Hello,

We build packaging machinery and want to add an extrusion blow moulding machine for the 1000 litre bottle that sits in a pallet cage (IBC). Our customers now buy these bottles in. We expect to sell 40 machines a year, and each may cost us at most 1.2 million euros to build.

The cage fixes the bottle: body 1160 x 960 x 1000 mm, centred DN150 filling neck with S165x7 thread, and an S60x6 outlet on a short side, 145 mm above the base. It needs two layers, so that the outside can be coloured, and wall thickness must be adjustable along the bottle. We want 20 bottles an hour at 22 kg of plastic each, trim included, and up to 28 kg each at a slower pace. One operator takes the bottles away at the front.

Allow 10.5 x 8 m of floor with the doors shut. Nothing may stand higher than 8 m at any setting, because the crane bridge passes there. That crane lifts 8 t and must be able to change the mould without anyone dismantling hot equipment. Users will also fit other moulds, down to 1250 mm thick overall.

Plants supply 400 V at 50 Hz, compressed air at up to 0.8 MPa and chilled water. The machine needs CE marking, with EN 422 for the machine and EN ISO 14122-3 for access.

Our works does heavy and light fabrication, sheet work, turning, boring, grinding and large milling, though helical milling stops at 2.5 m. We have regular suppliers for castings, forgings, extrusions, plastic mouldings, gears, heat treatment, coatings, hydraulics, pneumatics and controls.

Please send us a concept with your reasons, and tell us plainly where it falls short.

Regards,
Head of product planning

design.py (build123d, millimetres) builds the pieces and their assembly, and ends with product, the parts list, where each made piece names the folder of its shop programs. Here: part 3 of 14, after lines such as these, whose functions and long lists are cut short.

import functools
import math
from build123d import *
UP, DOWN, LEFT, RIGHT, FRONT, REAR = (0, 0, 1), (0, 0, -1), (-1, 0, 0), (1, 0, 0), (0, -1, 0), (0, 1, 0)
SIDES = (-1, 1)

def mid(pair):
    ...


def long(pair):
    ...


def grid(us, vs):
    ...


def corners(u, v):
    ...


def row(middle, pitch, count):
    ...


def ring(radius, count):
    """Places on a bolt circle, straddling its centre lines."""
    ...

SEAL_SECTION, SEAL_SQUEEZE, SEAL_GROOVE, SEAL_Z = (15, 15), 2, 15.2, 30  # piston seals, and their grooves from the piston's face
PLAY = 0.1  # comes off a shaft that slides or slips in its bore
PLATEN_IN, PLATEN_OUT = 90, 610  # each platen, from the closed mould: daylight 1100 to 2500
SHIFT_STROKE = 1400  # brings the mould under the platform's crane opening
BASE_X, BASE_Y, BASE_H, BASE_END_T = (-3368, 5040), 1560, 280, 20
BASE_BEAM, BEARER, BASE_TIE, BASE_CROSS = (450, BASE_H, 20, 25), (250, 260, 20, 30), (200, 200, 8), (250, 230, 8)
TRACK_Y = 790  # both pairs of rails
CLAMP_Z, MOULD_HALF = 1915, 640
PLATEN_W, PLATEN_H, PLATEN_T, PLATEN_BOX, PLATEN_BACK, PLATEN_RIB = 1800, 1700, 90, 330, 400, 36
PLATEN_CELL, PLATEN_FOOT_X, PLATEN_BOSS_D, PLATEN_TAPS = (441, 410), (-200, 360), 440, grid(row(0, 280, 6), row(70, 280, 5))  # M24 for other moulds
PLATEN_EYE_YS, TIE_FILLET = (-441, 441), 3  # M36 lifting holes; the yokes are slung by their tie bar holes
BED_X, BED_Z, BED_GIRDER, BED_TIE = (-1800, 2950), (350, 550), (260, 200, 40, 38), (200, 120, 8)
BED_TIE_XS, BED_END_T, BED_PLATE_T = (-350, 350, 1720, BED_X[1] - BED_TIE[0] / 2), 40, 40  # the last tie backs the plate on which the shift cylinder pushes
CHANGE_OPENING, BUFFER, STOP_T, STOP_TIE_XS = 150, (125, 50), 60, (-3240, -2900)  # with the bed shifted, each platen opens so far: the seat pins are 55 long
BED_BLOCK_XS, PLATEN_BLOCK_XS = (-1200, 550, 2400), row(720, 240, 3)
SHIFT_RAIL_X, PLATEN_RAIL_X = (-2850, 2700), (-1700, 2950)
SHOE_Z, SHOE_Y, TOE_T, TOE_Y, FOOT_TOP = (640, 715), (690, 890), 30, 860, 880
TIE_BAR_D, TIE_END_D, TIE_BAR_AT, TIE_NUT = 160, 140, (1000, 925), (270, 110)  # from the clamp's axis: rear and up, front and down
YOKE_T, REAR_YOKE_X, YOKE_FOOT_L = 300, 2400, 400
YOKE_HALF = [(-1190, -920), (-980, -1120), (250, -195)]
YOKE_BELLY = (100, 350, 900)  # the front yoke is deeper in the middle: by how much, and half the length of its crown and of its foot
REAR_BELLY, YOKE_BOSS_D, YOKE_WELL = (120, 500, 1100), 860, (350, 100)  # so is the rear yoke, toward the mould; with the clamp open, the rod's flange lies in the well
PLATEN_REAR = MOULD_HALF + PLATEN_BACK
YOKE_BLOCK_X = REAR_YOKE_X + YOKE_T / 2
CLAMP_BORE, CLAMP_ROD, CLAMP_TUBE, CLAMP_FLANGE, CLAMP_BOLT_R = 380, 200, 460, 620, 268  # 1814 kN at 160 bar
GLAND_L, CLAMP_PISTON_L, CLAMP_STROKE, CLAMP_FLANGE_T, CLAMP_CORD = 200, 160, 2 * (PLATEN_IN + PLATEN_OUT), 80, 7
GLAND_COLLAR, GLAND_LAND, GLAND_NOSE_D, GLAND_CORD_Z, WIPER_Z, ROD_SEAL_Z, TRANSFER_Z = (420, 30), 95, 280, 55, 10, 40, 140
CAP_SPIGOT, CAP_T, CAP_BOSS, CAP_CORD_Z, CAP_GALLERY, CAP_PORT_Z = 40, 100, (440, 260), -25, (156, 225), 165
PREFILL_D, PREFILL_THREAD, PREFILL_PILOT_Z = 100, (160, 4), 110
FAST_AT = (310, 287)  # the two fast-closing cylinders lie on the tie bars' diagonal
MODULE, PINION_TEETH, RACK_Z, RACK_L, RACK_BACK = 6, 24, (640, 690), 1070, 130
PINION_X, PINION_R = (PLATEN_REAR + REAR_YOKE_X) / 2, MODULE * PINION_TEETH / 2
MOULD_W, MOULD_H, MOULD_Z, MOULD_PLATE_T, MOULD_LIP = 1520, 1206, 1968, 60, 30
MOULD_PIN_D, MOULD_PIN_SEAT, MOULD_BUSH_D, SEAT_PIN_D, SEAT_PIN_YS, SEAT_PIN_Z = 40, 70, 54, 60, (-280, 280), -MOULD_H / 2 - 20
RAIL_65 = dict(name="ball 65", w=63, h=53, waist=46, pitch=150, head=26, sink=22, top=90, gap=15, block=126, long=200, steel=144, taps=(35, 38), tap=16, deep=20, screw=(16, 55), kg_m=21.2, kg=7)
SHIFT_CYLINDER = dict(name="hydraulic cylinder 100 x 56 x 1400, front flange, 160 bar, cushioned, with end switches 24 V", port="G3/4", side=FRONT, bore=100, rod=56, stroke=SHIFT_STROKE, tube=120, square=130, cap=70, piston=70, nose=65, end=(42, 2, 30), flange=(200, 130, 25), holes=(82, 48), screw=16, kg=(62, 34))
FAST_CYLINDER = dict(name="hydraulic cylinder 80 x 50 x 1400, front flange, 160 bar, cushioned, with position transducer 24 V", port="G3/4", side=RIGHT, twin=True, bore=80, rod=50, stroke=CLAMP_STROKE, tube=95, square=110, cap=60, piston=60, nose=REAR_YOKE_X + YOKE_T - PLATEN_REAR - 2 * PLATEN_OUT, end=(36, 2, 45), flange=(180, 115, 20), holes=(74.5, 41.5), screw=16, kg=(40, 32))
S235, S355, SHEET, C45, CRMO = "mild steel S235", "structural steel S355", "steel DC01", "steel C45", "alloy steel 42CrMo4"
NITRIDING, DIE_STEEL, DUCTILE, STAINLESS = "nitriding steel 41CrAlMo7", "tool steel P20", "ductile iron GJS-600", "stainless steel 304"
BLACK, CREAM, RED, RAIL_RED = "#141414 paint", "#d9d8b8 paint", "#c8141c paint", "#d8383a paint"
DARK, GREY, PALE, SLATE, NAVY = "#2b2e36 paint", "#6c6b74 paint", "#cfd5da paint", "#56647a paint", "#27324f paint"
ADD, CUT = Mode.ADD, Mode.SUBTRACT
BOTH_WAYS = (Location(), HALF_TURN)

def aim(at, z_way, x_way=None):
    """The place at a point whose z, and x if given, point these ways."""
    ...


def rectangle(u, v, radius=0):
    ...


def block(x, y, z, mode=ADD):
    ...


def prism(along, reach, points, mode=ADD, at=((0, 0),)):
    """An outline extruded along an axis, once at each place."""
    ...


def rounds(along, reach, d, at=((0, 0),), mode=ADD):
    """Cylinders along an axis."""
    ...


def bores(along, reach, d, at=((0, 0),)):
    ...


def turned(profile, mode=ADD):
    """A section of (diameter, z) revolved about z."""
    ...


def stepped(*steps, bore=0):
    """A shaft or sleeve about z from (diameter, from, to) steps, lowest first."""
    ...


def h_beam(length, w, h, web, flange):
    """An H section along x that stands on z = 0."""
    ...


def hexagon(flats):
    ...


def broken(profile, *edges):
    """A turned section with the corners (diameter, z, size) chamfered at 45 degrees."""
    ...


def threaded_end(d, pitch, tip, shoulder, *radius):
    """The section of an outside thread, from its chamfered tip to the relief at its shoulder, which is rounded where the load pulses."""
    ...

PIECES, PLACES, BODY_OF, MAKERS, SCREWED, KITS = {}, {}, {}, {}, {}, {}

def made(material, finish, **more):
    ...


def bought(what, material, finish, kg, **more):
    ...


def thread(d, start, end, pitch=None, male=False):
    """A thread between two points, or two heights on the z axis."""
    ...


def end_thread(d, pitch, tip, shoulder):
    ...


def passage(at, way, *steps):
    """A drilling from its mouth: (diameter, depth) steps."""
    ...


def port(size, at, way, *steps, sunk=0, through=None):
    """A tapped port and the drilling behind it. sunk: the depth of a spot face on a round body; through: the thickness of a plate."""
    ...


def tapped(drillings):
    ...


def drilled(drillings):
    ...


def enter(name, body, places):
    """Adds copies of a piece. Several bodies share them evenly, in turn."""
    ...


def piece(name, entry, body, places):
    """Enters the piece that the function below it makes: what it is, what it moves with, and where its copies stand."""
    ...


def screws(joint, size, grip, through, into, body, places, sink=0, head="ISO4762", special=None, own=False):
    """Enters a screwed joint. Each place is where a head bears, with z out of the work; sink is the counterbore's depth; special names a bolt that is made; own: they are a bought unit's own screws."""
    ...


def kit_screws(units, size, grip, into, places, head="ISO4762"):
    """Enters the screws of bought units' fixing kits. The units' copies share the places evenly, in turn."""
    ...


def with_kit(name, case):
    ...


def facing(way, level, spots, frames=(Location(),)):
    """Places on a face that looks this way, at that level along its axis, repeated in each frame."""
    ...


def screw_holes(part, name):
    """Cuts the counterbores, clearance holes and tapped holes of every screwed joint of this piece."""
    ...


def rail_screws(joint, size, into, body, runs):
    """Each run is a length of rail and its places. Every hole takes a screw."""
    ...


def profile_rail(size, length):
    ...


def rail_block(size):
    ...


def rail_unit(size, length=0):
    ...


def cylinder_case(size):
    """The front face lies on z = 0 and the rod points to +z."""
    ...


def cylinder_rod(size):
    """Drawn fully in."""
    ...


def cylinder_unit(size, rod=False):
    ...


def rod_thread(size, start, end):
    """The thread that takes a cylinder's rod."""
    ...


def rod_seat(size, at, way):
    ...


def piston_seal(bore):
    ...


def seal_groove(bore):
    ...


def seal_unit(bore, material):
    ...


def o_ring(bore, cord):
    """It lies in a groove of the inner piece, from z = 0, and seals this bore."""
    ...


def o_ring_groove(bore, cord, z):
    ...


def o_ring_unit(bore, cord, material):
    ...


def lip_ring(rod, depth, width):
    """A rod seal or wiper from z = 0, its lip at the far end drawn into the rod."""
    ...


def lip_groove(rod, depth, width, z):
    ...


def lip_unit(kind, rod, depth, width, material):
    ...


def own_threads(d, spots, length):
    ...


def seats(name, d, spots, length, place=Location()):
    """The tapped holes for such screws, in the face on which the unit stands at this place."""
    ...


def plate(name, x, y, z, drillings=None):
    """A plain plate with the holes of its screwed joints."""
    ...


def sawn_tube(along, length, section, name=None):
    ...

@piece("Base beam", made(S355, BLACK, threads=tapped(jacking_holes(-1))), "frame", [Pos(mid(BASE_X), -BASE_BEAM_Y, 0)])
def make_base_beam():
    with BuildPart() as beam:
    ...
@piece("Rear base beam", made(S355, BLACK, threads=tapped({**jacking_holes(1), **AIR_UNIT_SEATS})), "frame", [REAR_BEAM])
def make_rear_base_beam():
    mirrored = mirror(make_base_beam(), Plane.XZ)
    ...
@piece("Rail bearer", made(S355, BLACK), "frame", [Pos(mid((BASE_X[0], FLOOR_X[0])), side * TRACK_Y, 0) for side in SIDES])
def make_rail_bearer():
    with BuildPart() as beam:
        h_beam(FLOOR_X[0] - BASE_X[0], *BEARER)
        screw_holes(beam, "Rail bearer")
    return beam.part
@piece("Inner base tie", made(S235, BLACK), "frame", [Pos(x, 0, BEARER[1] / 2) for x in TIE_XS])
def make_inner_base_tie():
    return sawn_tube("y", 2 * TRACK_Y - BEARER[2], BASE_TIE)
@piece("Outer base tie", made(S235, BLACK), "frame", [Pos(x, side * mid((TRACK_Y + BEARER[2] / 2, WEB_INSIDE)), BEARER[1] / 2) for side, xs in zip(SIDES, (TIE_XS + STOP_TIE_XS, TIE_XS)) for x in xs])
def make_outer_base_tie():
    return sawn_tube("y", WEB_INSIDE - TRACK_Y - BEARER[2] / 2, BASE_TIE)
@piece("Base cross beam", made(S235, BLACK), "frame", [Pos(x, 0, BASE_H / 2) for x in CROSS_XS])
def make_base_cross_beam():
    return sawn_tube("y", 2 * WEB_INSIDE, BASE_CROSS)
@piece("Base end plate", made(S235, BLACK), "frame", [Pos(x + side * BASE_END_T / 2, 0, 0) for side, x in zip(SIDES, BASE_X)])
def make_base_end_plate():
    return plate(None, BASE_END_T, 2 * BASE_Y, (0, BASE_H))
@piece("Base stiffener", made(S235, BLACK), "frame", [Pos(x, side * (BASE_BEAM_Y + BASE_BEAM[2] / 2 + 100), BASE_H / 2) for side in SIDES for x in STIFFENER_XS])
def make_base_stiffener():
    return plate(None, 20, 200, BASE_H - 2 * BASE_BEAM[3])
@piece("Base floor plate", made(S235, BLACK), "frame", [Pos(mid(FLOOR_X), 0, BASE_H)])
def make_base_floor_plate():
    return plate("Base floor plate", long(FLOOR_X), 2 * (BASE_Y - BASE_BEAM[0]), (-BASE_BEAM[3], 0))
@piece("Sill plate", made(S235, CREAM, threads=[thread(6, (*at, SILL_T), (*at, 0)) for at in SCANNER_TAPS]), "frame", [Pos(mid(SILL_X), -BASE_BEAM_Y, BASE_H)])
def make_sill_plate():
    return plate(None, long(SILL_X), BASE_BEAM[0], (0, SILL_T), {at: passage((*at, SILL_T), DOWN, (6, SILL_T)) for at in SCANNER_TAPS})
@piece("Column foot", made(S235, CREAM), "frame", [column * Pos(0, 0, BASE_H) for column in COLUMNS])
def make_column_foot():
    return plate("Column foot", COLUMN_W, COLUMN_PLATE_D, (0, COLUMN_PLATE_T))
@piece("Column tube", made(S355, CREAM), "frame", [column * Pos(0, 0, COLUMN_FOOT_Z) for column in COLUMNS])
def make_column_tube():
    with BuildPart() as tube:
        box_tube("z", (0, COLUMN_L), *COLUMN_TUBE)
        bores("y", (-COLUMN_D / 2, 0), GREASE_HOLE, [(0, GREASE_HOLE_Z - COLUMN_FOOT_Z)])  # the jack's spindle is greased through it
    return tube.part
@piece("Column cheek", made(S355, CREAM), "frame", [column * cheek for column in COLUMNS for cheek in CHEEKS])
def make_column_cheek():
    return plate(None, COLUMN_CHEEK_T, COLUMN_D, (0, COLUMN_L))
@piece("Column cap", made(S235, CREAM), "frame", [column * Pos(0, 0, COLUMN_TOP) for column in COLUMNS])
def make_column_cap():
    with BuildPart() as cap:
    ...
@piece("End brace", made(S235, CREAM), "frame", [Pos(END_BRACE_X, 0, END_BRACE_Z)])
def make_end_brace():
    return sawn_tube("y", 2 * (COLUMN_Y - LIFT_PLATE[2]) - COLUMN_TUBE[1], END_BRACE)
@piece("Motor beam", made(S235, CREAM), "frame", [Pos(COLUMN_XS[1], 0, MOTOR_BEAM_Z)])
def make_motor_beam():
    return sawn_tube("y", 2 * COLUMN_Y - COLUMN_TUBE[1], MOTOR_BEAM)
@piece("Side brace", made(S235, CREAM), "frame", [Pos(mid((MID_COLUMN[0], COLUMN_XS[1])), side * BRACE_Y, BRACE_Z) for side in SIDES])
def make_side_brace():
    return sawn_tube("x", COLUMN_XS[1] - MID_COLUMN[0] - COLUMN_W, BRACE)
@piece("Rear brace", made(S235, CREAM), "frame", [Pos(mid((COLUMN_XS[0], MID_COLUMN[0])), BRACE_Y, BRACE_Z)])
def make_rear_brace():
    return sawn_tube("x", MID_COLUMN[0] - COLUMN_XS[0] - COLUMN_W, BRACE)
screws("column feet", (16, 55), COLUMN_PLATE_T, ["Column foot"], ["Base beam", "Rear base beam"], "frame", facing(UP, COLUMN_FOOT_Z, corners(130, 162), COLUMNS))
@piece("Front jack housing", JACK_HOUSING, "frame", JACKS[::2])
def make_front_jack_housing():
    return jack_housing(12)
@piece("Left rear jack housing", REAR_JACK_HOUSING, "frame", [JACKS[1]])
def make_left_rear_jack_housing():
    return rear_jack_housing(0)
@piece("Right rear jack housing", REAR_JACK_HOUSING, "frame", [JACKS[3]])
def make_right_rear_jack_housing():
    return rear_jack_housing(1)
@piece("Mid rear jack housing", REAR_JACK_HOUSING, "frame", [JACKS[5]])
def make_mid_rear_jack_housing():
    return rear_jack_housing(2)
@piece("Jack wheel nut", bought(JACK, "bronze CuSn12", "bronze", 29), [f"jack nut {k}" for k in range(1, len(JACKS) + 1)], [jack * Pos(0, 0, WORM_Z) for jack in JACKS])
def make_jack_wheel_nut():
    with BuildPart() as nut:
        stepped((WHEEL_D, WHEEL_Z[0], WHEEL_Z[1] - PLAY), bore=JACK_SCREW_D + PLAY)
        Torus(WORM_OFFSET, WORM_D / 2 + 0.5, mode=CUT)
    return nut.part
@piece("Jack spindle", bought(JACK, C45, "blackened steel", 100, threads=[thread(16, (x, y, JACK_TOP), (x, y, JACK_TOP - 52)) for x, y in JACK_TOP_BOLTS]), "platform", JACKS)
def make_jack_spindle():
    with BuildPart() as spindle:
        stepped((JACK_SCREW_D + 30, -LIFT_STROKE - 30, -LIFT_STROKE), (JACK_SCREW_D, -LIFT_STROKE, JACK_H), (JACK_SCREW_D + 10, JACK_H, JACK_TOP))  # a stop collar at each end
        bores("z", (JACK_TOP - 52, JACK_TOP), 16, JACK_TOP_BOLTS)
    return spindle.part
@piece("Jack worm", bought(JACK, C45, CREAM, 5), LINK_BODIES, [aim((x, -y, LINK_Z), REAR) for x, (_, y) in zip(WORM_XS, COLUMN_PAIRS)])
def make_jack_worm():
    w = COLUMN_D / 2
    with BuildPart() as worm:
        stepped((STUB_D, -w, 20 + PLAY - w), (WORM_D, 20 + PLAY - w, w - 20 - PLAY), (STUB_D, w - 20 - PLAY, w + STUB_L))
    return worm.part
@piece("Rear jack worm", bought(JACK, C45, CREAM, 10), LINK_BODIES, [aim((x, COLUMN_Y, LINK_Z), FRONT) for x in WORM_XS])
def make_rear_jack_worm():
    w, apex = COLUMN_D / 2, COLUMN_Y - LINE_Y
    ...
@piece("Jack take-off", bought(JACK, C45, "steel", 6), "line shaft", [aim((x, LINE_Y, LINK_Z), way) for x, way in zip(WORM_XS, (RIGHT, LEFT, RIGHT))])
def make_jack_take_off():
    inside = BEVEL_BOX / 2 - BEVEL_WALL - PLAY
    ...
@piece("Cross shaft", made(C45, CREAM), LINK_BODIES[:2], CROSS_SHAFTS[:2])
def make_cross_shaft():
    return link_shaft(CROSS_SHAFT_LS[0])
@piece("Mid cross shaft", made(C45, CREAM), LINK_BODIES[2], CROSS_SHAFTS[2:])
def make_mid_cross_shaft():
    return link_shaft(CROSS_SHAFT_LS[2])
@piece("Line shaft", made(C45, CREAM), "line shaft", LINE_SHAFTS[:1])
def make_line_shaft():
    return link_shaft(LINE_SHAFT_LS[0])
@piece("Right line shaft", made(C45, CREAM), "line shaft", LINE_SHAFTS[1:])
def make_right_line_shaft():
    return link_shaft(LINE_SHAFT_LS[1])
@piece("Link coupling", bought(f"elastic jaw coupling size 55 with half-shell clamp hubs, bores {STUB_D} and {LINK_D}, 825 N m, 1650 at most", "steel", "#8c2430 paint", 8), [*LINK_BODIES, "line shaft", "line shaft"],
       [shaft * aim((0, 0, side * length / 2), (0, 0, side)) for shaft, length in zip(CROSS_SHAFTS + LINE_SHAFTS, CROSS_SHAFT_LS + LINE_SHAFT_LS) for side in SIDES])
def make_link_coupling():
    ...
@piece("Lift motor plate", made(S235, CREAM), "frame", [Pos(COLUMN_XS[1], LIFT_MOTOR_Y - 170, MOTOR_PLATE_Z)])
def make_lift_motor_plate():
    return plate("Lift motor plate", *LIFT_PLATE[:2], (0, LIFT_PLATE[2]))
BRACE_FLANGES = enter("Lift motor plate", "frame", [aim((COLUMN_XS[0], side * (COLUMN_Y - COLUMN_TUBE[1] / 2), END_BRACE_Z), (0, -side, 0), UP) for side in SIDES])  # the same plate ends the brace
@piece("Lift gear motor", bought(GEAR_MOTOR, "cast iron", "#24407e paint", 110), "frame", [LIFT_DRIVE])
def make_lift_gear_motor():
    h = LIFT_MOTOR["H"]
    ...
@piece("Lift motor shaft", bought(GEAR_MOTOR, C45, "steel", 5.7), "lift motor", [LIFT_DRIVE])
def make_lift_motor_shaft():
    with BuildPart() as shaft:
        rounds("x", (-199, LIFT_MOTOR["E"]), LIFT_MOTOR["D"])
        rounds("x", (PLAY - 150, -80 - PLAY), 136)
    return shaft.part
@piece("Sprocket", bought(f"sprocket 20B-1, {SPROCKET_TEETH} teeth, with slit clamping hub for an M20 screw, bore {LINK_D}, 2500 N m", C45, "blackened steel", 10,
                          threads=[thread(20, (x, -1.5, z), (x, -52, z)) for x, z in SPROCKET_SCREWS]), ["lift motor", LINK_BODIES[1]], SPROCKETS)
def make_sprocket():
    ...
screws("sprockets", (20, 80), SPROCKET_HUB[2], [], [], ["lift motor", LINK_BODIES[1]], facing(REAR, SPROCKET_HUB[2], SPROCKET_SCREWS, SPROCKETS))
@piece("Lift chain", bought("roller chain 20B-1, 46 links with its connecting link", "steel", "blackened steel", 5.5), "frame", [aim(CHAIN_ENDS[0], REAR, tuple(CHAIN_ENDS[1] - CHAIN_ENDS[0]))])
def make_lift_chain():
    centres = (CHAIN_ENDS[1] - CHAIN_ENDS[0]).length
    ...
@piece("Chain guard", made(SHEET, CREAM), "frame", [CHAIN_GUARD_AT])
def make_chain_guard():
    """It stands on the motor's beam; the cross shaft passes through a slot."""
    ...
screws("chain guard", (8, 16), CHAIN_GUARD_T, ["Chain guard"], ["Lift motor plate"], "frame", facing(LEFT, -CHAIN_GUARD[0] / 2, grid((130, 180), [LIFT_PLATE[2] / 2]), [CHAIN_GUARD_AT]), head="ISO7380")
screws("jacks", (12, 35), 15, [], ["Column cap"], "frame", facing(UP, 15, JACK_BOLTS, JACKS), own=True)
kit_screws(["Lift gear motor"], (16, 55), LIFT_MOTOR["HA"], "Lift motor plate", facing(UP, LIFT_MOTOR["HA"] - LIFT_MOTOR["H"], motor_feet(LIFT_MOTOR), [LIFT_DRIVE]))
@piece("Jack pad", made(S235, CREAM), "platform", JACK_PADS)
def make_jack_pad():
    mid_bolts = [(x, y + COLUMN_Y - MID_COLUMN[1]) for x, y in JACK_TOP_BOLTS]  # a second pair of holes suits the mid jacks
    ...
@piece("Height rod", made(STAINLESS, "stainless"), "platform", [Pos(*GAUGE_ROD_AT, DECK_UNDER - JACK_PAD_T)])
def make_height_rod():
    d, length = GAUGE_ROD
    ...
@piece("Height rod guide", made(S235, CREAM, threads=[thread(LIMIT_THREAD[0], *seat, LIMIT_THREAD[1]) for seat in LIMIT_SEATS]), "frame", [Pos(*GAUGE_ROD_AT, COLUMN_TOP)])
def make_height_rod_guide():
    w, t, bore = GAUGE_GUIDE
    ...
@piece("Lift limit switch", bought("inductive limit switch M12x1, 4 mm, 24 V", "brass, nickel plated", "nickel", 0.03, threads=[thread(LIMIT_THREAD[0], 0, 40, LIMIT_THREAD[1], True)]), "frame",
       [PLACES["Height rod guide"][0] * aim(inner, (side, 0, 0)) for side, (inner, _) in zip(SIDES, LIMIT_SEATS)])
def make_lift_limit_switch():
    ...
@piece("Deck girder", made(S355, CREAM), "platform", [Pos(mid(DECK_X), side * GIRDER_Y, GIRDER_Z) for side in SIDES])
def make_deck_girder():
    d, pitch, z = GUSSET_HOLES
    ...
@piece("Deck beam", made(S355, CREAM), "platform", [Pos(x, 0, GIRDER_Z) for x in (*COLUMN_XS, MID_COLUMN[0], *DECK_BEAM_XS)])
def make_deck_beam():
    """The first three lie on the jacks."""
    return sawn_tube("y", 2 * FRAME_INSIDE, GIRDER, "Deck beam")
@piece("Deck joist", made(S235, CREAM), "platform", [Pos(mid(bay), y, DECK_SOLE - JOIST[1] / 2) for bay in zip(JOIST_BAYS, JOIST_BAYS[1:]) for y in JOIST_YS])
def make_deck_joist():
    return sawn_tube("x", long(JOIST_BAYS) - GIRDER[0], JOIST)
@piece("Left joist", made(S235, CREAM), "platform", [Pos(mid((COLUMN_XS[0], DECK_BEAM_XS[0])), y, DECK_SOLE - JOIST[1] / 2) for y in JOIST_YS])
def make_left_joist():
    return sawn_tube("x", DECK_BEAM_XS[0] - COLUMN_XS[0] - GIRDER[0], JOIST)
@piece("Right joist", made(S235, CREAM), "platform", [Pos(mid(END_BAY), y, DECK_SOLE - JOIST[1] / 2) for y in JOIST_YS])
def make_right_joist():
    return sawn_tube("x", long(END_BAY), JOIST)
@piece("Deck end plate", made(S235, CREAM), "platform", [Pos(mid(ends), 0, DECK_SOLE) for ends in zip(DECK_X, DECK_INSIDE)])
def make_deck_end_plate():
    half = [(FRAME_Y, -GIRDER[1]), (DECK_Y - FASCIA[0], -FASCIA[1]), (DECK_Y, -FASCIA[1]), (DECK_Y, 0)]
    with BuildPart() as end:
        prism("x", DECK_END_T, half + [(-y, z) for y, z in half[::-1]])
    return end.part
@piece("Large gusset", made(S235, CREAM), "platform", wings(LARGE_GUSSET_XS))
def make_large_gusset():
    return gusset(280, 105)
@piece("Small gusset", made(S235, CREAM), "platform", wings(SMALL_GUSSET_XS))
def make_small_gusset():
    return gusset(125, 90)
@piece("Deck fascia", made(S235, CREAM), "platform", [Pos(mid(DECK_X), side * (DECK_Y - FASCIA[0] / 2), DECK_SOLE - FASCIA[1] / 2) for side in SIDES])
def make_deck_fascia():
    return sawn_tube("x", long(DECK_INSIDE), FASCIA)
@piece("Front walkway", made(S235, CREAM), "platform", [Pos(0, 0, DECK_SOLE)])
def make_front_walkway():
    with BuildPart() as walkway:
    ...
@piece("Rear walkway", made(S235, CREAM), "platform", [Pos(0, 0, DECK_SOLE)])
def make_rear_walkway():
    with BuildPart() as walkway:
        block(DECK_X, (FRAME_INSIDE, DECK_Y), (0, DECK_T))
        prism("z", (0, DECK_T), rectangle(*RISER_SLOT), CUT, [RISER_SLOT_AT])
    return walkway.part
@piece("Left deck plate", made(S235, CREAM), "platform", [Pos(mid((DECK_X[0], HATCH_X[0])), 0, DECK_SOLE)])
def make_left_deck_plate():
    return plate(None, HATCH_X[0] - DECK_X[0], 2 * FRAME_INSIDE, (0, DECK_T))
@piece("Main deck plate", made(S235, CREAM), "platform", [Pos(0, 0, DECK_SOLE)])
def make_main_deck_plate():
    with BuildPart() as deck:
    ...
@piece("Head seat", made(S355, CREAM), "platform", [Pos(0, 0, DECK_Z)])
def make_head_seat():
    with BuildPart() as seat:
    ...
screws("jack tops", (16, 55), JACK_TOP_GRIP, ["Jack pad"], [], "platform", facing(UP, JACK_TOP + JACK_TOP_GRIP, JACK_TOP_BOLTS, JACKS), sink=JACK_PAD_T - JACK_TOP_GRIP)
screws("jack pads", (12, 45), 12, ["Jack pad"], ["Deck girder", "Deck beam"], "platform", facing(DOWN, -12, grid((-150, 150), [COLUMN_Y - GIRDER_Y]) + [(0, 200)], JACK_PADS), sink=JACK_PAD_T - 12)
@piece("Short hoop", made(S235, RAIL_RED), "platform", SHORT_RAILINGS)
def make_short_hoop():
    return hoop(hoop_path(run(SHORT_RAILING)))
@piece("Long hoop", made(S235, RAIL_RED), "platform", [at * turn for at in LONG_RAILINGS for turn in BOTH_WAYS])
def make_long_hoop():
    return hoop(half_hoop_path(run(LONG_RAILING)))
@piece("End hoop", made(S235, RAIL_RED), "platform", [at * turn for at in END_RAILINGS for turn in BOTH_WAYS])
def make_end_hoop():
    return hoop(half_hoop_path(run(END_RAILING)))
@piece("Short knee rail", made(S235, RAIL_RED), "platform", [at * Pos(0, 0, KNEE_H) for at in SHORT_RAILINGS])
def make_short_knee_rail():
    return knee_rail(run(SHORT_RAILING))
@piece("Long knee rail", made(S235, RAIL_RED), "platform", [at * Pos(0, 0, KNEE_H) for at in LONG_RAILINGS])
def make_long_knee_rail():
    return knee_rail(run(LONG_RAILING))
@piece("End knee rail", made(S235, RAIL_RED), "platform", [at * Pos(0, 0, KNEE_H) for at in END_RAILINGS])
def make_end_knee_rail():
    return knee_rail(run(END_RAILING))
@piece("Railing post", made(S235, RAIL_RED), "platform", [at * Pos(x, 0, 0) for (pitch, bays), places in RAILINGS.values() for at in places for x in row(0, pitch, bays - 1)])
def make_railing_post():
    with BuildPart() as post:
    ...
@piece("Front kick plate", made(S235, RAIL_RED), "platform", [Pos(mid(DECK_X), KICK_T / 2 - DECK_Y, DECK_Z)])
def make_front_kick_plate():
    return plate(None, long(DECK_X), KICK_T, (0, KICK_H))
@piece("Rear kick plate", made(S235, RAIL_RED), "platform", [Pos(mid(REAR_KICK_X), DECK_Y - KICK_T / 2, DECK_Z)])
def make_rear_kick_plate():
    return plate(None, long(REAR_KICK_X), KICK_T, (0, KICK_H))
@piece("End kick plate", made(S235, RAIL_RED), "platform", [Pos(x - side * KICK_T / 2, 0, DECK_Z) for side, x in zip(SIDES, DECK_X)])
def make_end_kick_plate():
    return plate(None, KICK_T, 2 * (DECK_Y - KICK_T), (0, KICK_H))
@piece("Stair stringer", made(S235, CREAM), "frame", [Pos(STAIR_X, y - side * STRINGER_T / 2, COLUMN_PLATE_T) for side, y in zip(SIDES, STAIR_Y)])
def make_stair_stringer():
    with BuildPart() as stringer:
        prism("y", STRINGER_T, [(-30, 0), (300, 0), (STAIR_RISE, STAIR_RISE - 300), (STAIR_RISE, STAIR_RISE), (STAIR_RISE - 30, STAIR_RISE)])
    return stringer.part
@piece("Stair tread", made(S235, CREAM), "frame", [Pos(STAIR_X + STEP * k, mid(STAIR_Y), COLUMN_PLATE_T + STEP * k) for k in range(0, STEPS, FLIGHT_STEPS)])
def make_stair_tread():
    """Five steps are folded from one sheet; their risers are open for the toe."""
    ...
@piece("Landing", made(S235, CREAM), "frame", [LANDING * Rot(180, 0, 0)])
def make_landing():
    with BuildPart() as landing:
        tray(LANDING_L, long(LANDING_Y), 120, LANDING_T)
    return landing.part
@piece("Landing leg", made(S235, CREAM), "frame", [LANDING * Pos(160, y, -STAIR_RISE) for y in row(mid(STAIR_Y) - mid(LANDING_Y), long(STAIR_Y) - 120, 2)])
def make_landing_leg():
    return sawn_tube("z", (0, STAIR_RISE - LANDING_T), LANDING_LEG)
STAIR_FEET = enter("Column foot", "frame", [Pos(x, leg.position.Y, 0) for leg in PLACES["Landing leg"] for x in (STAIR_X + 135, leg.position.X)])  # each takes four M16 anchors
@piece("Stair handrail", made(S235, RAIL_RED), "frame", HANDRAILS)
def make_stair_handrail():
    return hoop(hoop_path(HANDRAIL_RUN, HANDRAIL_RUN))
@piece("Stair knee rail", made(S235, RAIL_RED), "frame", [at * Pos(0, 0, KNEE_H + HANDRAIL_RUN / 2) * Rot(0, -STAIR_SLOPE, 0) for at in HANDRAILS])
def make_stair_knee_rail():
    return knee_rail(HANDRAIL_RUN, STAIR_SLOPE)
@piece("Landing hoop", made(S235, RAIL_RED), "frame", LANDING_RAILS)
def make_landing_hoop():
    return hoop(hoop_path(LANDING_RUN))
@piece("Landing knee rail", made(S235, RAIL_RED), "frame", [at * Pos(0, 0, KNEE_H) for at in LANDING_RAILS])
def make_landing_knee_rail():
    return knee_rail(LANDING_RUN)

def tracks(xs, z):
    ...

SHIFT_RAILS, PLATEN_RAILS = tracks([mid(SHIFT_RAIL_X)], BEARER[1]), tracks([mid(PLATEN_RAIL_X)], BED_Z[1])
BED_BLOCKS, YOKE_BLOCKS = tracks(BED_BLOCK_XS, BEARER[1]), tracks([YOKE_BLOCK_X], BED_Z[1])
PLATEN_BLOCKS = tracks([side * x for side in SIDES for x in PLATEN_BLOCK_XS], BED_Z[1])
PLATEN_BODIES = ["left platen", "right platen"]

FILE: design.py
SHIFT_DRIVE = aim((BED_X[1] + BED_END_T + SHIFT_CYLINDER["nose"], 0, mid(BED_Z)), LEFT)
BED_PLATE_Z, BED_EYES = BED_Z[1] - BED_PLATE_T, [(40, -80), (0, 80)]


@piece("Shift rail", rail_unit(RAIL_65, long(SHIFT_RAIL_X)), "frame", SHIFT_RAILS)
def make_shift_rail():
    return profile_rail(RAIL_65, long(SHIFT_RAIL_X))


@piece("Platen rail", rail_unit(RAIL_65, long(PLATEN_RAIL_X)), "bed", PLATEN_RAILS)
def make_platen_rail():
    return profile_rail(RAIL_65, long(PLATEN_RAIL_X))


@piece("Heavy rail block", rail_unit(RAIL_65), "bed", BED_BLOCKS)
def make_heavy_rail_block():
    return rail_block(RAIL_65)


PLATEN_CARRIAGES = enter("Heavy rail block", PLATEN_BODIES, PLATEN_BLOCKS)
YOKE_CARRIAGES = enter("Heavy rail block", "left platen", YOKE_BLOCKS)


@piece("Bed girder", made(S355, RED, threads=[thread(24, (x, y, BED_GIRDER[1]), (x, y, BED_GIRDER[1] - BED_GIRDER[3])) for x, y in BED_EYES]), "bed", tracks([0], BED_Z[0]))
def make_bed_girder():
    with BuildPart() as girder:
        h_beam(BED_X, *BED_GIRDER)
        bores("z", (BED_GIRDER[1] - BED_GIRDER[3], BED_GIRDER[1]), 24, BED_EYES)
        screw_holes(girder, "Bed girder")
    return girder.part


@piece("Bed tie", made(S235, RED), "bed", [Pos(x, 0, mid(BED_Z)) for x in BED_TIE_XS])
def make_bed_tie():
    return sawn_tube("y", 2 * TRACK_Y - BED_GIRDER[2], BED_TIE)


@piece("Bed end plate", made(S355, RED, threads=[rod_thread(SHIFT_CYLINDER, (BED_END_T / 2, 0, 0), (-BED_END_T / 2, 0, 0))]), "bed", [Pos(x + side * BED_END_T / 2, 0, mid(BED_Z)) for side, x in zip(SIDES, BED_X)])
def make_bed_end_plate():
    with BuildPart() as end:
        block(BED_END_T, 2 * TRACK_Y + BED_GIRDER[0], long(BED_Z))
        bores("x", BED_END_T, SHIFT_CYLINDER["end"][0])
    return end.part


@piece("Shift bracket", made(S355, BLACK), "frame", [Pos(SHIFT_DRIVE.position)])
def make_shift_bracket():
    sole = BASE_H - mid(BED_Z)
    with BuildPart() as bracket:
        prism("x", (-50, 0), [(-260, sole), (260, sole), (120, 90), (-120, 90)])
        bores("x", (-50, 0), SHIFT_CYLINDER["rod"] + 24)
        screw_holes(bracket, "Shift bracket")
    return bracket.part


@piece("Shift cylinder", cylinder_unit(SHIFT_CYLINDER), "frame", [SHIFT_DRIVE])
def make_shift_cylinder():
    return with_kit("Shift cylinder", cylinder_case(SHIFT_CYLINDER))


@piece("Shift cylinder rod", cylinder_unit(SHIFT_CYLINDER, rod=True), "bed", [SHIFT_DRIVE])
def make_shift_cylinder_rod():
    return cylinder_rod(SHIFT_CYLINDER)


rail_screws("shift rails", RAIL_65, "Rail bearer", "frame", [(long(SHIFT_RAIL_X), SHIFT_RAILS)])
rail_screws("platen rails", RAIL_65, "Bed girder", "bed", [(long(PLATEN_RAIL_X), PLATEN_RAILS)])
screws("bed blocks", (16, 55), BED_GIRDER[3], ["Bed girder"], [], "bed", facing(UP, RAIL_65["top"] + BED_GIRDER[3], corners(*RAIL_65["taps"]), BED_BLOCKS), head="ISO4017")
kit_screws(["Shift cylinder"], (16, 55), 25, "Shift bracket", facing(DOWN, -25, corners(*SHIFT_CYLINDER["holes"]), [SHIFT_DRIVE]))


# ================================================================ Three-platen clamp with diagonal tie bars

HALVES = BOTH_WAYS[::-1]  # left, right: +x points away from the parting plane
PLATENS = [half * Pos(MOULD_HALF, 0, CLAMP_Z) for half in HALVES]
FRONT_YOKE, REAR_YOKE = Pos(-PLATEN_REAR - YOKE_T / 2, 0, CLAMP_Z), Pos(REAR_YOKE_X + YOKE_T / 2, 0, CLAMP_Z)
TIE_SPOTS, FAST_SPOTS = ([(side * y, side * z) for side in SIDES] for y, z in (TIE_BAR_AT, FAST_AT))
TIE_L = PLATEN_REAR + REAR_YOKE_X
TIE_BARS = [aim((REAR_YOKE_X - TIE_L / 2, y, CLAMP_Z + z), RIGHT) for y, z in TIE_SPOTS]
TIE_THREAD, TIE_PITCH = (TIE_L / 2 + YOKE_T - 20, TIE_L / 2 + YOKE_T + TIE_NUT[1]), 6
SOLE, ANKLE = SHOE_Z[1] - CLAMP_Z, FOOT_TOP - CLAMP_Z


def feet(x):
    """The two feet of a platen or yoke, each with a toe for its row of screws."""
    for side in SIDES:
        block(x, (side * SHOE_Y[0], side * (TOE_Y - 30)), (SOLE, ANKLE))
        block(x, (side * SHOE_Y[0], side * SHOE_Y[1]), (SOLE, SOLE + TOE_T))


PLATEN_HOLES = {**seats("mould", 24, PLATEN_TAPS, 42, aim((0, 0, 0), LEFT, FRONT)), **seats("eye", 36, grid([PLATEN_T / 2], PLATEN_EYE_YS), 54, Pos(0, 0, PLATEN_H / 2)),
                **seats("seat pin", 36, grid(SEAT_PIN_YS, [MOULD_Z - CLAMP_Z + SEAT_PIN_Z]), 55, aim((0, 0, 0), LEFT, FRONT))}

def platen_casting(diagonal):
    """The mould face lies on x = 0, the ribs behind it."""
    columns, pocket = row(0, PLATEN_CELL[0], 4), PLATEN_CELL[0] - PLATEN_RIB
    rim = [(PLATEN_W / 2, ANKLE), (PLATEN_W / 2, PLATEN_H / 2 - 45), (PLATEN_W / 2 - 30, PLATEN_H / 2 - 15)]
    with BuildPart() as casting:
        block((0, PLATEN_T), PLATEN_W, (ANKLE, PLATEN_H / 2))
        prism("x", (PLATEN_T, PLATEN_BOX), [(side * y, z) for side in SIDES for y, z in rim[::side]])
        prism("x", (PLATEN_T, PLATEN_BOX), rectangle(pocket, PLATEN_CELL[1] - PLATEN_RIB, 15), CUT, grid(columns, row(0, PLATEN_CELL[1], 4)))
        prism("x", (PLATEN_T, PLATEN_BOX), rectangle(pocket, (ANKLE + PLATEN_RIB, -2 * PLATEN_CELL[1] - PLATEN_RIB / 2), 15), CUT, grid(columns, [0]))
        rounds("x", (PLATEN_T, PLATEN_BACK), PLATEN_BOSS_D)
        rounds("x", (PLATEN_T, PLATEN_BACK), 140, [(diagonal * y, z) for y, z in FAST_SPOTS])
        feet(PLATEN_FOOT_X)
        if diagonal > 0:
            block((130, PLATEN_BOX), (PINION_R, RACK_BACK + 20), (RACK_Z[1] - CLAMP_Z, ANKLE))  # the rack's lug
    return casting.part


def platen(name, diagonal, holes):
    casting = platen_casting(diagonal)
    with BuildPart() as part:
        add(casting)
        drilled(holes)
        screw_holes(part, name)
    return part.part


RIGHT_PLATEN_HOLES = {**PLATEN_HOLES, **{f"rod {k}": rod_seat(FAST_CYLINDER, (PLATEN_BACK, y, z), LEFT)["rod"] for k, (y, z) in enumerate(FAST_SPOTS, 1)}}


@piece("Left platen", made(DUCTILE, RED, threads=tapped(PLATEN_HOLES)), "left platen", PLATENS[:1])
def make_left_platen():
    return platen("Left platen", -1, PLATEN_HOLES)


@piece("Right platen", made(DUCTILE, RED, threads=tapped(RIGHT_PLATEN_HOLES)), "right platen", PLATENS[1:])
def make_right_platen():
    return platen("Right platen", 1, RIGHT_PLATEN_HOLES)


def yoke_beam(thickness=YOKE_T, mode=ADD):
    prism("x", thickness, [(side * y, side * z, 15) for side in (1, -1) for y, z in YOKE_HALF], mode)


def yoke_holes(inward):
    """The tie bars' shoulders bear on the face toward the mould; a recess clears their fillets."""
    drilled({k: passage((inward * YOKE_T / 2, y, z), (-inward, 0, 0), (TIE_END_D + 2 * TIE_FILLET + 1, TIE_FILLET + 1), (TIE_END_D + 1, YOKE_T)) for k, (y, z) in enumerate(TIE_SPOTS)})


YOKE_DIAGONAL = Rot(math.degrees(math.atan2(*TIE_BAR_AT[::-1])), 0, 0)


def bellied_beam(deep, crown, foot):
    with BuildPart() as belly:
        prism("z", PLATEN_H, [(-YOKE_T / 2 - x, side * y) for side in SIDES for x, y in [(deep, crown), (0, foot)][::side]])
    with BuildPart() as casting:
        add(YOKE_DIAGONAL * belly.part)
        yoke_beam(YOKE_T + 2 * deep, Mode.INTERSECT)
        yoke_beam()
    return casting.part


def front_yoke_casting():
    """Its outer face is in tension and has no holes between the tie bars: it is screwed on from the platen's side."""
    return bellied_beam(*YOKE_BELLY)


@piece("Front yoke", made(DUCTILE, RED), "left platen", [FRONT_YOKE])
def make_front_yoke():
    casting = front_yoke_casting()
    with BuildPart() as yoke:
        add(casting)
        yoke_holes(1)
        screw_holes(yoke, "Front yoke")
    return yoke.part


YOKE_BOSS_X = (-YOKE_T / 2 - REAR_BELLY[0], YOKE_T / 2)


def rear_yoke_casting():
    beam = bellied_beam(*REAR_BELLY)
    with BuildPart() as casting:
        prism("x", 100, [(-830, ANKLE - 100), (830, ANKLE - 100), (830, ANKLE), (620, 500), (-830, -900)])  # pedestal
        prism("x", 100, [(-480, ANKLE + 80, 40), (660, ANKLE + 80, 60), (530, -130, 40)], CUT)
        add(beam)
        rounds("x", YOKE_BOSS_X, YOKE_BOSS_D)
        feet(YOKE_FOOT_L)
        block((-150, 110), (-RACK_BACK - 20, -PINION_R), (RACK_Z[1] - CLAMP_Z, ANKLE))  # the rack's lug
    return casting.part


@piece("Rear yoke", made(DUCTILE, RED), "left platen", [REAR_YOKE])
def make_rear_yoke():
    casting = rear_yoke_casting()
    with BuildPart() as yoke:
        add(casting)
        yoke_holes(-1)
        bores("x", YOKE_BOSS_X, CLAMP_ROD + 10)
        bores("x", (YOKE_BOSS_X[0], YOKE_BOSS_X[0] + YOKE_WELL[1]), YOKE_WELL[0])
        bores("x", YOKE_BOSS_X, FAST_CYLINDER["rod"] + 10, FAST_SPOTS)
        screw_holes(yoke, "Rear yoke")
    return yoke.part


def shoes(x):
    return [Pos(x, 0, SHOE_Z[0]) * turn * Pos(0, -TRACK_Y, 0) for turn in BOTH_WAYS]


PLATEN_SHOES, YOKE_SHOES = shoes(-PLATEN_BLOCK_XS[1]) + shoes(PLATEN_BLOCK_XS[1]), shoes(YOKE_BLOCK_X)


@piece("Platen shoe", made(S355, RED), PLATEN_BODIES, PLATEN_SHOES)
def make_platen_shoe():
    return plate("Platen shoe", 700, long(SHOE_Y), (0, long(SHOE_Z)))


@piece("Yoke shoe", made(S355, RED), "left platen", YOKE_SHOES)
def make_yoke_shoe():
    return plate("Yoke shoe", 440, long(SHOE_Y), (0, long(SHOE_Z)))


@piece("Tie bar", made(CRMO, "chrome", threads=[thread(TIE_END_D, side * TIE_THREAD[0], side * TIE_THREAD[1], TIE_PITCH, True) for side in SIDES]), "left platen", TIE_BARS)
def make_tie_bar():
    end = [(TIE_BAR_D, TIE_L / 2), (TIE_END_D, TIE_L / 2, TIE_FILLET), (TIE_END_D, TIE_THREAD[1] - 4), (TIE_END_D - 8, TIE_THREAD[1]), (0, TIE_THREAD[1])]
    with BuildPart() as bar:
        turned([(d, -z, *radius) for d, z, *radius in end[::-1]] + end)
    return bar.part


def round_nut(d, outside, height, hole):
    with BuildPart() as nut:
        turned([(d, 0), (outside, 0), (outside, 0.92 * height), (outside - 0.16 * height, height), (d, height)])
        for along in "xy":  # for the pin spanner
            for side in SIDES:
                bores(along, (side * outside / 2, side * (outside / 2 - hole)), hole, [(0, height / 2)])
    return nut.part


@piece("Tie bar nut", made(CRMO, "blackened steel", threads=[thread(TIE_END_D, 0, TIE_NUT[1], TIE_PITCH)]), "left platen", [bar * aim((0, 0, side * (TIE_L / 2 + YOKE_T)), (0, 0, side)) for side in SIDES for bar in TIE_BARS])
def make_tie_bar_nut():
    return round_nut(TIE_END_D, *TIE_NUT, 20)


# Off its home switch, the controller holds the bed's shift plus the clamp's opening short of the left columns. Should that fail, the low tie bar runs on to a buffer.
YOKE_STOP = Pos(-PLATEN_REAR - YOKE_T - TIE_NUT[1] - SHIFT_STROKE - CHANGE_OPENING - BUFFER[1], -TIE_BAR_AT[0], CLAMP_Z - TIE_BAR_AT[1])
BUFFER_SEAT = seats("buffer", 16, [(0, 0)], 40, aim((0, 0, 0), RIGHT))


@piece("Yoke stop", made(S355, BLACK, threads=tapped(BUFFER_SEAT)), "frame", [YOKE_STOP])
def make_yoke_stop():
    heel, toe = (x + side * BASE_TIE[0] / 2 - YOKE_STOP.position.X for side, x in zip(SIDES, STOP_TIE_XS))
    sole = (BEARER[1] + BASE_TIE[1]) / 2 - YOKE_STOP.position.Z
    with BuildPart() as stop:
        prism("y", STOP_T, [(heel, sole), (toe, sole), (toe, sole + 100), (0, -290), (0, 80), (-100, 80), (heel, sole + 100)])
        drilled(BUFFER_SEAT)
    return stop.part


@piece("Yoke buffer", bought(f"solid polyurethane stop buffer {BUFFER[0]} x {BUFFER[1]}, stud M16, 200 kN", "PU rubber", "black rubber", 1.2, threads=own_threads(16, [(0, 0)], 40)), "frame", [YOKE_STOP * aim((0, 0, 0), RIGHT)])
def make_yoke_buffer():
    with BuildPart() as buffer:
        stepped((16, -40, 0), (BUFFER[0], 0, BUFFER[1]))
    return buffer.part


BLOCK_TAPS = corners(*RAIL_65["taps"])
screws("platen blocks", (16, 55), 38, ["Platen shoe"], [], PLATEN_BODIES, facing(UP, RAIL_65["top"] + 38, BLOCK_TAPS, PLATEN_BLOCKS), sink=long(SHOE_Z) - 38)
screws("yoke blocks", (16, 55), 38, ["Yoke shoe"], [], "left platen", facing(UP, RAIL_65["top"] + 38, BLOCK_TAPS, YOKE_BLOCKS), sink=long(SHOE_Z) - 38)
screws("platen toes", (16, 55), TOE_T, ["Left platen", "Right platen"], ["Platen shoe"], PLATEN_BODIES, facing(UP, long(SHOE_Z) + TOE_T, grid(row(0, 70, 8), [TRACK_Y - TOE_Y]), PLATEN_SHOES), head="ISO4017")
screws("yoke toes", (16, 55), TOE_T, ["Rear yoke"], ["Yoke shoe"], "left platen", facing(UP, long(SHOE_Z) + TOE_T, grid(row(0, 345, 2), [TRACK_Y - TOE_Y]), YOKE_SHOES), head="ISO4017")
screws("front yoke", (30, 160), 110, ["Left platen"], ["Front yoke"], "left platen", facing(RIGHT, YOKE_T / 2 + 110, ring(170, 4), [FRONT_YOKE]), sink=PLATEN_BACK - 110)

# The clamp cylinder stands behind the rear yoke; z runs along it from its front face.
CLAMP_CYLINDER = aim((REAR_YOKE_X + YOKE_T, 0, CLAMP_Z), RIGHT)
CLAMP_BARREL_L, CLAMP_PISTON_Z = GLAND_L + CLAMP_STROKE + CLAMP_PISTON_L + CAP_SPIGOT, GLAND_L + 2 * PLATEN_IN
ROD_FOOT = aim((PLATEN_REAR, 0, CLAMP_Z), RIGHT)
CLAMP_ROD_L, ROD_THREAD, ROD_FLANGE_D, ROD_FLANGE_T = REAR_YOKE_X + YOKE_T - PLATEN_REAR + CLAMP_PISTON_Z, (160, 4), 330, 70
FAST_DRIVES = [aim((REAR_YOKE_X + YOKE_T, y, CLAMP_Z + z), LEFT, (0, -z, y)) for y, z in FAST_SPOTS]
CLAMP_CAP, CLAMP_WIPER, CLAMP_ROD_SEAL = CLAMP_CYLINDER * Pos(0, 0, CLAMP_BARREL_L), (CLAMP_ROD, 8, 10), (CLAMP_ROD, 12, 18)
PISTON_SEAT, PISTON_CORD, PISTON_CORD_Z, PISTON_LOCK_Z = (170, 40), 5, 15, 110
# While the fast cylinders move the clamp, the open prefill valve lets oil pass between the piston's two sides and the tank.
BARREL_PORTS = {"transfer": port("G3", (0, -CLAMP_TUBE / 2, TRANSFER_Z), REAR, (75, 60), sunk=6)}
CAP_PORTS = {"transfer": port("G3", (0, -CAP_BOSS[0] / 2, CAP_PORT_Z), REAR, (75, 170), sunk=6), "tank": port("G3", (CAP_BOSS[0] / 2, 0, CAP_PORT_Z), LEFT, (75, 170), sunk=6),
             "pressure": port("G3/4", (CLAMP_FLANGE / 2, 0, CAP_T / 2), LEFT, (20, 175), sunk=2), "feed": passage((145, 0, -CAP_SPIGOT), UP, (20, CAP_SPIGOT + CAP_T / 2 + 12))}
PISTON_LOCK = {"screw": dict(passage((CLAMP_BORE / 2, 0, PISTON_LOCK_Z), LEFT, (18, 80), (16, 112)), thread=thread(16, (ROD_THREAD[0] / 2 + 30, 0, PISTON_LOCK_Z), (ROD_THREAD[0] / 2, 0, PISTON_LOCK_Z)))}


@piece("Clamp barrel", made(S355, RED, threads=tapped(BARREL_PORTS)), "left platen", [CLAMP_CYLINDER])
def make_clamp_barrel():
    end, (collar, seat) = CLAMP_BARREL_L, GLAND_COLLAR
    with BuildPart() as barrel:
        turned([(collar, 0), (CLAMP_FLANGE, 0), (CLAMP_FLANGE, CLAMP_FLANGE_T), (CLAMP_TUBE, CLAMP_FLANGE_T, 8), (CLAMP_TUBE, end - CLAMP_FLANGE_T, 8), (CLAMP_FLANGE, end - CLAMP_FLANGE_T), (CLAMP_FLANGE, end),
                (CLAMP_BORE + 6, end), (CLAMP_BORE, end - 8), (CLAMP_BORE, seat + 8), (CLAMP_BORE + 6, seat), (collar, seat)])
        drilled(BARREL_PORTS)
        screw_holes(barrel, "Clamp barrel")
    return barrel.part


@piece("Clamp gland", made(DUCTILE, "steel"), "left platen", [CLAMP_CYLINDER])
def make_clamp_gland():
    collar, seat, land = GLAND_COLLAR[0] - 1, GLAND_COLLAR[1], CLAMP_BORE - PLAY
    with BuildPart() as gland:  # the rod runs in the iron itself
        turned(broken([(CLAMP_ROD, 0), (collar, 0), (collar, seat), (land, seat), (land, GLAND_LAND), (GLAND_NOSE_D, GLAND_LAND), (GLAND_NOSE_D, GLAND_L), (CLAMP_ROD, GLAND_L)],
                      (land, GLAND_LAND, 3), (CLAMP_ROD, 0, 2), (CLAMP_ROD, GLAND_L, 2)))
        o_ring_groove(CLAMP_BORE, CLAMP_CORD, GLAND_CORD_Z)
        lip_groove(*CLAMP_WIPER, WIPER_Z)
        lip_groove(*CLAMP_ROD_SEAL, ROD_SEAL_Z)
    return gland.part


@piece("Clamp wiper", lip_unit("rod wiper", *CLAMP_WIPER, "PU rubber"), "left platen", [CLAMP_CYLINDER * aim((0, 0, WIPER_Z + CLAMP_WIPER[2]), DOWN)])
def make_clamp_wiper():
    return lip_ring(*CLAMP_WIPER)


@piece("Clamp rod seal", lip_unit("rod seal", *CLAMP_ROD_SEAL, "PU rubber"), "left platen", [CLAMP_CYLINDER * Pos(0, 0, ROD_SEAL_Z)])
def make_clamp_rod_seal():
    return lip_ring(*CLAMP_ROD_SEAL)


@piece("Clamp O-ring", o_ring_unit(CLAMP_BORE, CLAMP_CORD, "NBR rubber"), "left platen", [CLAMP_CYLINDER * Pos(0, 0, GLAND_CORD_Z), CLAMP_CAP * Pos(0, 0, CAP_CORD_Z)])
def make_clamp_o_ring():
    return o_ring(CLAMP_BORE, CLAMP_CORD)


@piece("Clamp end cap", made(S355, RED, threads=[*tapped(CAP_PORTS), thread(PREFILL_THREAD[0], CAP_GALLERY[1], CAP_BOSS[1], PREFILL_THREAD[1])]), "left platen", [CLAMP_CAP])
def make_clamp_end_cap():
    spigot, (boss, top), (gallery, step) = CLAMP_BORE - PLAY, CAP_BOSS, CAP_GALLERY
    with BuildPart() as cap:
        turned(broken([(PREFILL_D, -CAP_SPIGOT), (spigot, -CAP_SPIGOT), (spigot, 0), (CLAMP_FLANGE, 0), (CLAMP_FLANGE, CAP_T), (boss, CAP_T, 10), (boss, top),
                       (PREFILL_THREAD[0], top), (PREFILL_THREAD[0], step), (gallery, step), (gallery, CAP_T), (PREFILL_D, CAP_T)], (spigot, -CAP_SPIGOT, 3), (boss, top, 5), (PREFILL_D, CAP_T, 3)))
        o_ring_groove(CLAMP_BORE, CLAMP_CORD, CAP_CORD_Z)
        drilled(CAP_PORTS)
        screw_holes(cap, "Clamp end cap")
    return cap.part


PREFILL_PORTS = {"pilot": port("G1/2", (55, 0, PREFILL_PILOT_Z), LEFT, (10, 40))}


@piece("Prefill valve", bought("screw-in prefill valve DN100 with decompression, 1500 L/min, 350 bar", "steel", DARK, 28, threads=[thread(PREFILL_THREAD[0], 0, -30, PREFILL_THREAD[1], True)]), "left platen", [CLAMP_CAP * Pos(0, 0, CAP_BOSS[1])])
def make_prefill_valve():
    seat, windows = CAP_T - CAP_BOSS[1] - 40, CAP_PORT_Z - CAP_BOSS[1]
    with BuildPart() as valve:
        stepped((PREFILL_D - PLAY, seat, -30), (PREFILL_THREAD[0], -30, 0), (200, 0, 40))
        prism("z", (40, 150), rectangle(110, 110, 15))  # pilot cylinder
        bores("z", (seat, -40), PREFILL_D - 14)
        for along in "xy":
            prism(along, PREFILL_D, rectangle(54, 100, 20), CUT, [(0, windows)])
        drilled(PREFILL_PORTS)
    return valve.part


@piece("Clamp piston", made(DUCTILE, "steel", threads=[thread(ROD_THREAD[0], PISTON_SEAT[1] + 2, CLAMP_PISTON_L, ROD_THREAD[1]), *tapped(PISTON_LOCK)]), "right platen", [CLAMP_CYLINDER * Pos(0, 0, CLAMP_PISTON_Z)])
def make_clamp_piston():
    d, seat, deep = CLAMP_BORE - 2 * PLAY, PISTON_SEAT[0], PISTON_SEAT[1] + 2
    with BuildPart() as piston:
        turned(broken([(seat, 0), (d, 0), (d, CLAMP_PISTON_L), (ROD_THREAD[0], CLAMP_PISTON_L), (ROD_THREAD[0], deep), (seat, deep)], (d, 0, 3), (d, CLAMP_PISTON_L, 3), (seat, 0, 3)))
        seal_groove(CLAMP_BORE)
        drilled(PISTON_LOCK)
    return piston.part

@piece("Piston O-ring", o_ring_unit(PISTON_SEAT[0], PISTON_CORD, "FKM rubber"), "right platen", [PLACES["Clamp piston"][0] * Pos(0, 0, PISTON_CORD_Z)])
def make_piston_o_ring():
    return o_ring(PISTON_SEAT[0], PISTON_CORD)


@piece("Piston lock screw", bought("socket set screw with brass pad, M16 x 25", "steel", "blackened steel", 0.03, threads=[thread(16, 0, 25, male=True)]), "right platen", [PLACES["Clamp piston"][0] * aim((ROD_THREAD[0] / 2, 0, PISTON_LOCK_Z), RIGHT)])
def make_piston_lock_screw():
    with BuildPart() as screw:
        turned([(0, 0), (12, 0), (16, 2), (16, 25), (0, 25)])
        prism("z", (15, 25), hexagon(8), CUT)
    return screw.part


@piece("Clamp piston seal", seal_unit(CLAMP_BORE, "NBR rubber"), "right platen", [PLACES["Clamp piston"][0] * Pos(0, 0, SEAL_Z)])
def make_clamp_piston_seal():
    return piston_seal(CLAMP_BORE)


ROD_ENDS = [(*ROD_THREAD, 0, ROD_FLANGE_T), (*ROD_THREAD, CLAMP_ROD_L + CLAMP_PISTON_L - 10, CLAMP_ROD_L + PISTON_SEAT[1])]


@piece("Clamp rod", made(CRMO, "chrome", threads=[end_thread(*end) for end in ROD_ENDS]), "right platen", [ROD_FOOT])
def make_clamp_rod():
    d, seat, tip = CLAMP_ROD - PLAY, PISTON_SEAT[0] - PLAY, ROD_ENDS[1][2]
    with BuildPart() as rod:
        turned([(0, 0), *threaded_end(*ROD_ENDS[0]), (d, ROD_FLANGE_T), (d, CLAMP_ROD_L - 10), (d - 6, CLAMP_ROD_L), (seat, CLAMP_ROD_L), (seat, CLAMP_ROD_L + PISTON_SEAT[1]), *threaded_end(*ROD_ENDS[1])[::-1], (0, tip)])
        o_ring_groove(PISTON_SEAT[0], PISTON_CORD, CLAMP_ROD_L + PISTON_CORD_Z)
    return rod.part


@piece("Rod flange", made(C45, "blackened steel", threads=[thread(ROD_THREAD[0], 0, ROD_FLANGE_T, ROD_THREAD[1])]), "right platen", [ROD_FOOT])
def make_rod_flange():
    d = ROD_FLANGE_D
    with BuildPart() as flange:
        turned(broken(rectangle((ROD_THREAD[0], d), (0, ROD_FLANGE_T)), (d, 0, 2), (d, ROD_FLANGE_T, 2)))
        screw_holes(flange, "Rod flange")
    return flange.part


@piece("Fast cylinder", cylinder_unit(FAST_CYLINDER), "left platen", FAST_DRIVES)
def make_fast_cylinder():
    return with_kit("Fast cylinder", cylinder_case(FAST_CYLINDER))


@piece("Fast cylinder rod", cylinder_unit(FAST_CYLINDER, rod=True), "right platen", [at * Pos(0, 0, 2 * PLATEN_OUT) for at in FAST_DRIVES])
def make_fast_cylinder_rod():
    return cylinder_rod(FAST_CYLINDER)


screws("rod flange", (24, 110), ROD_FLANGE_T, ["Rod flange"], ["Right platen"], "right platen", facing(UP, ROD_FLANGE_T, ring(130, 6), [ROD_FOOT]))
screws("clamp barrel", (36, 140), CLAMP_FLANGE_T, ["Clamp barrel"], ["Rear yoke"], "left platen", facing(UP, CLAMP_FLANGE_T, ring(CLAMP_BOLT_R, 8), [CLAMP_CYLINDER]))
screws("clamp end cap", (36, 140), CAP_T, ["Clamp end cap"], ["Clamp barrel"], "left platen", facing(UP, CAP_T, ring(CLAMP_BOLT_R, 8), [CLAMP_CAP]))
kit_screws(["Fast cylinder"], (16, 55), 20, "Rear yoke", facing(DOWN, -20, corners(*FAST_CYLINDER["holes"]), FAST_DRIVES))

# Two racks on one pinion keep the platens centred on the head: module 6, 20 degrees.
PINION = Pos(PINION_X, 0, RACK_Z[0])
RACKS, RACK_TIP = [PINION * turn for turn in HALVES], PLATEN_IN + 60
PRESSURE_ANGLE, BACKLASH = math.radians(20), 0.3
PINION_W, PINION_BORE, PINION_JOURNAL, RACK_GAPS, RACK_PITCH = long(RACK_Z) - 2, 70, 60, range(-36, 8), math.pi * MODULE
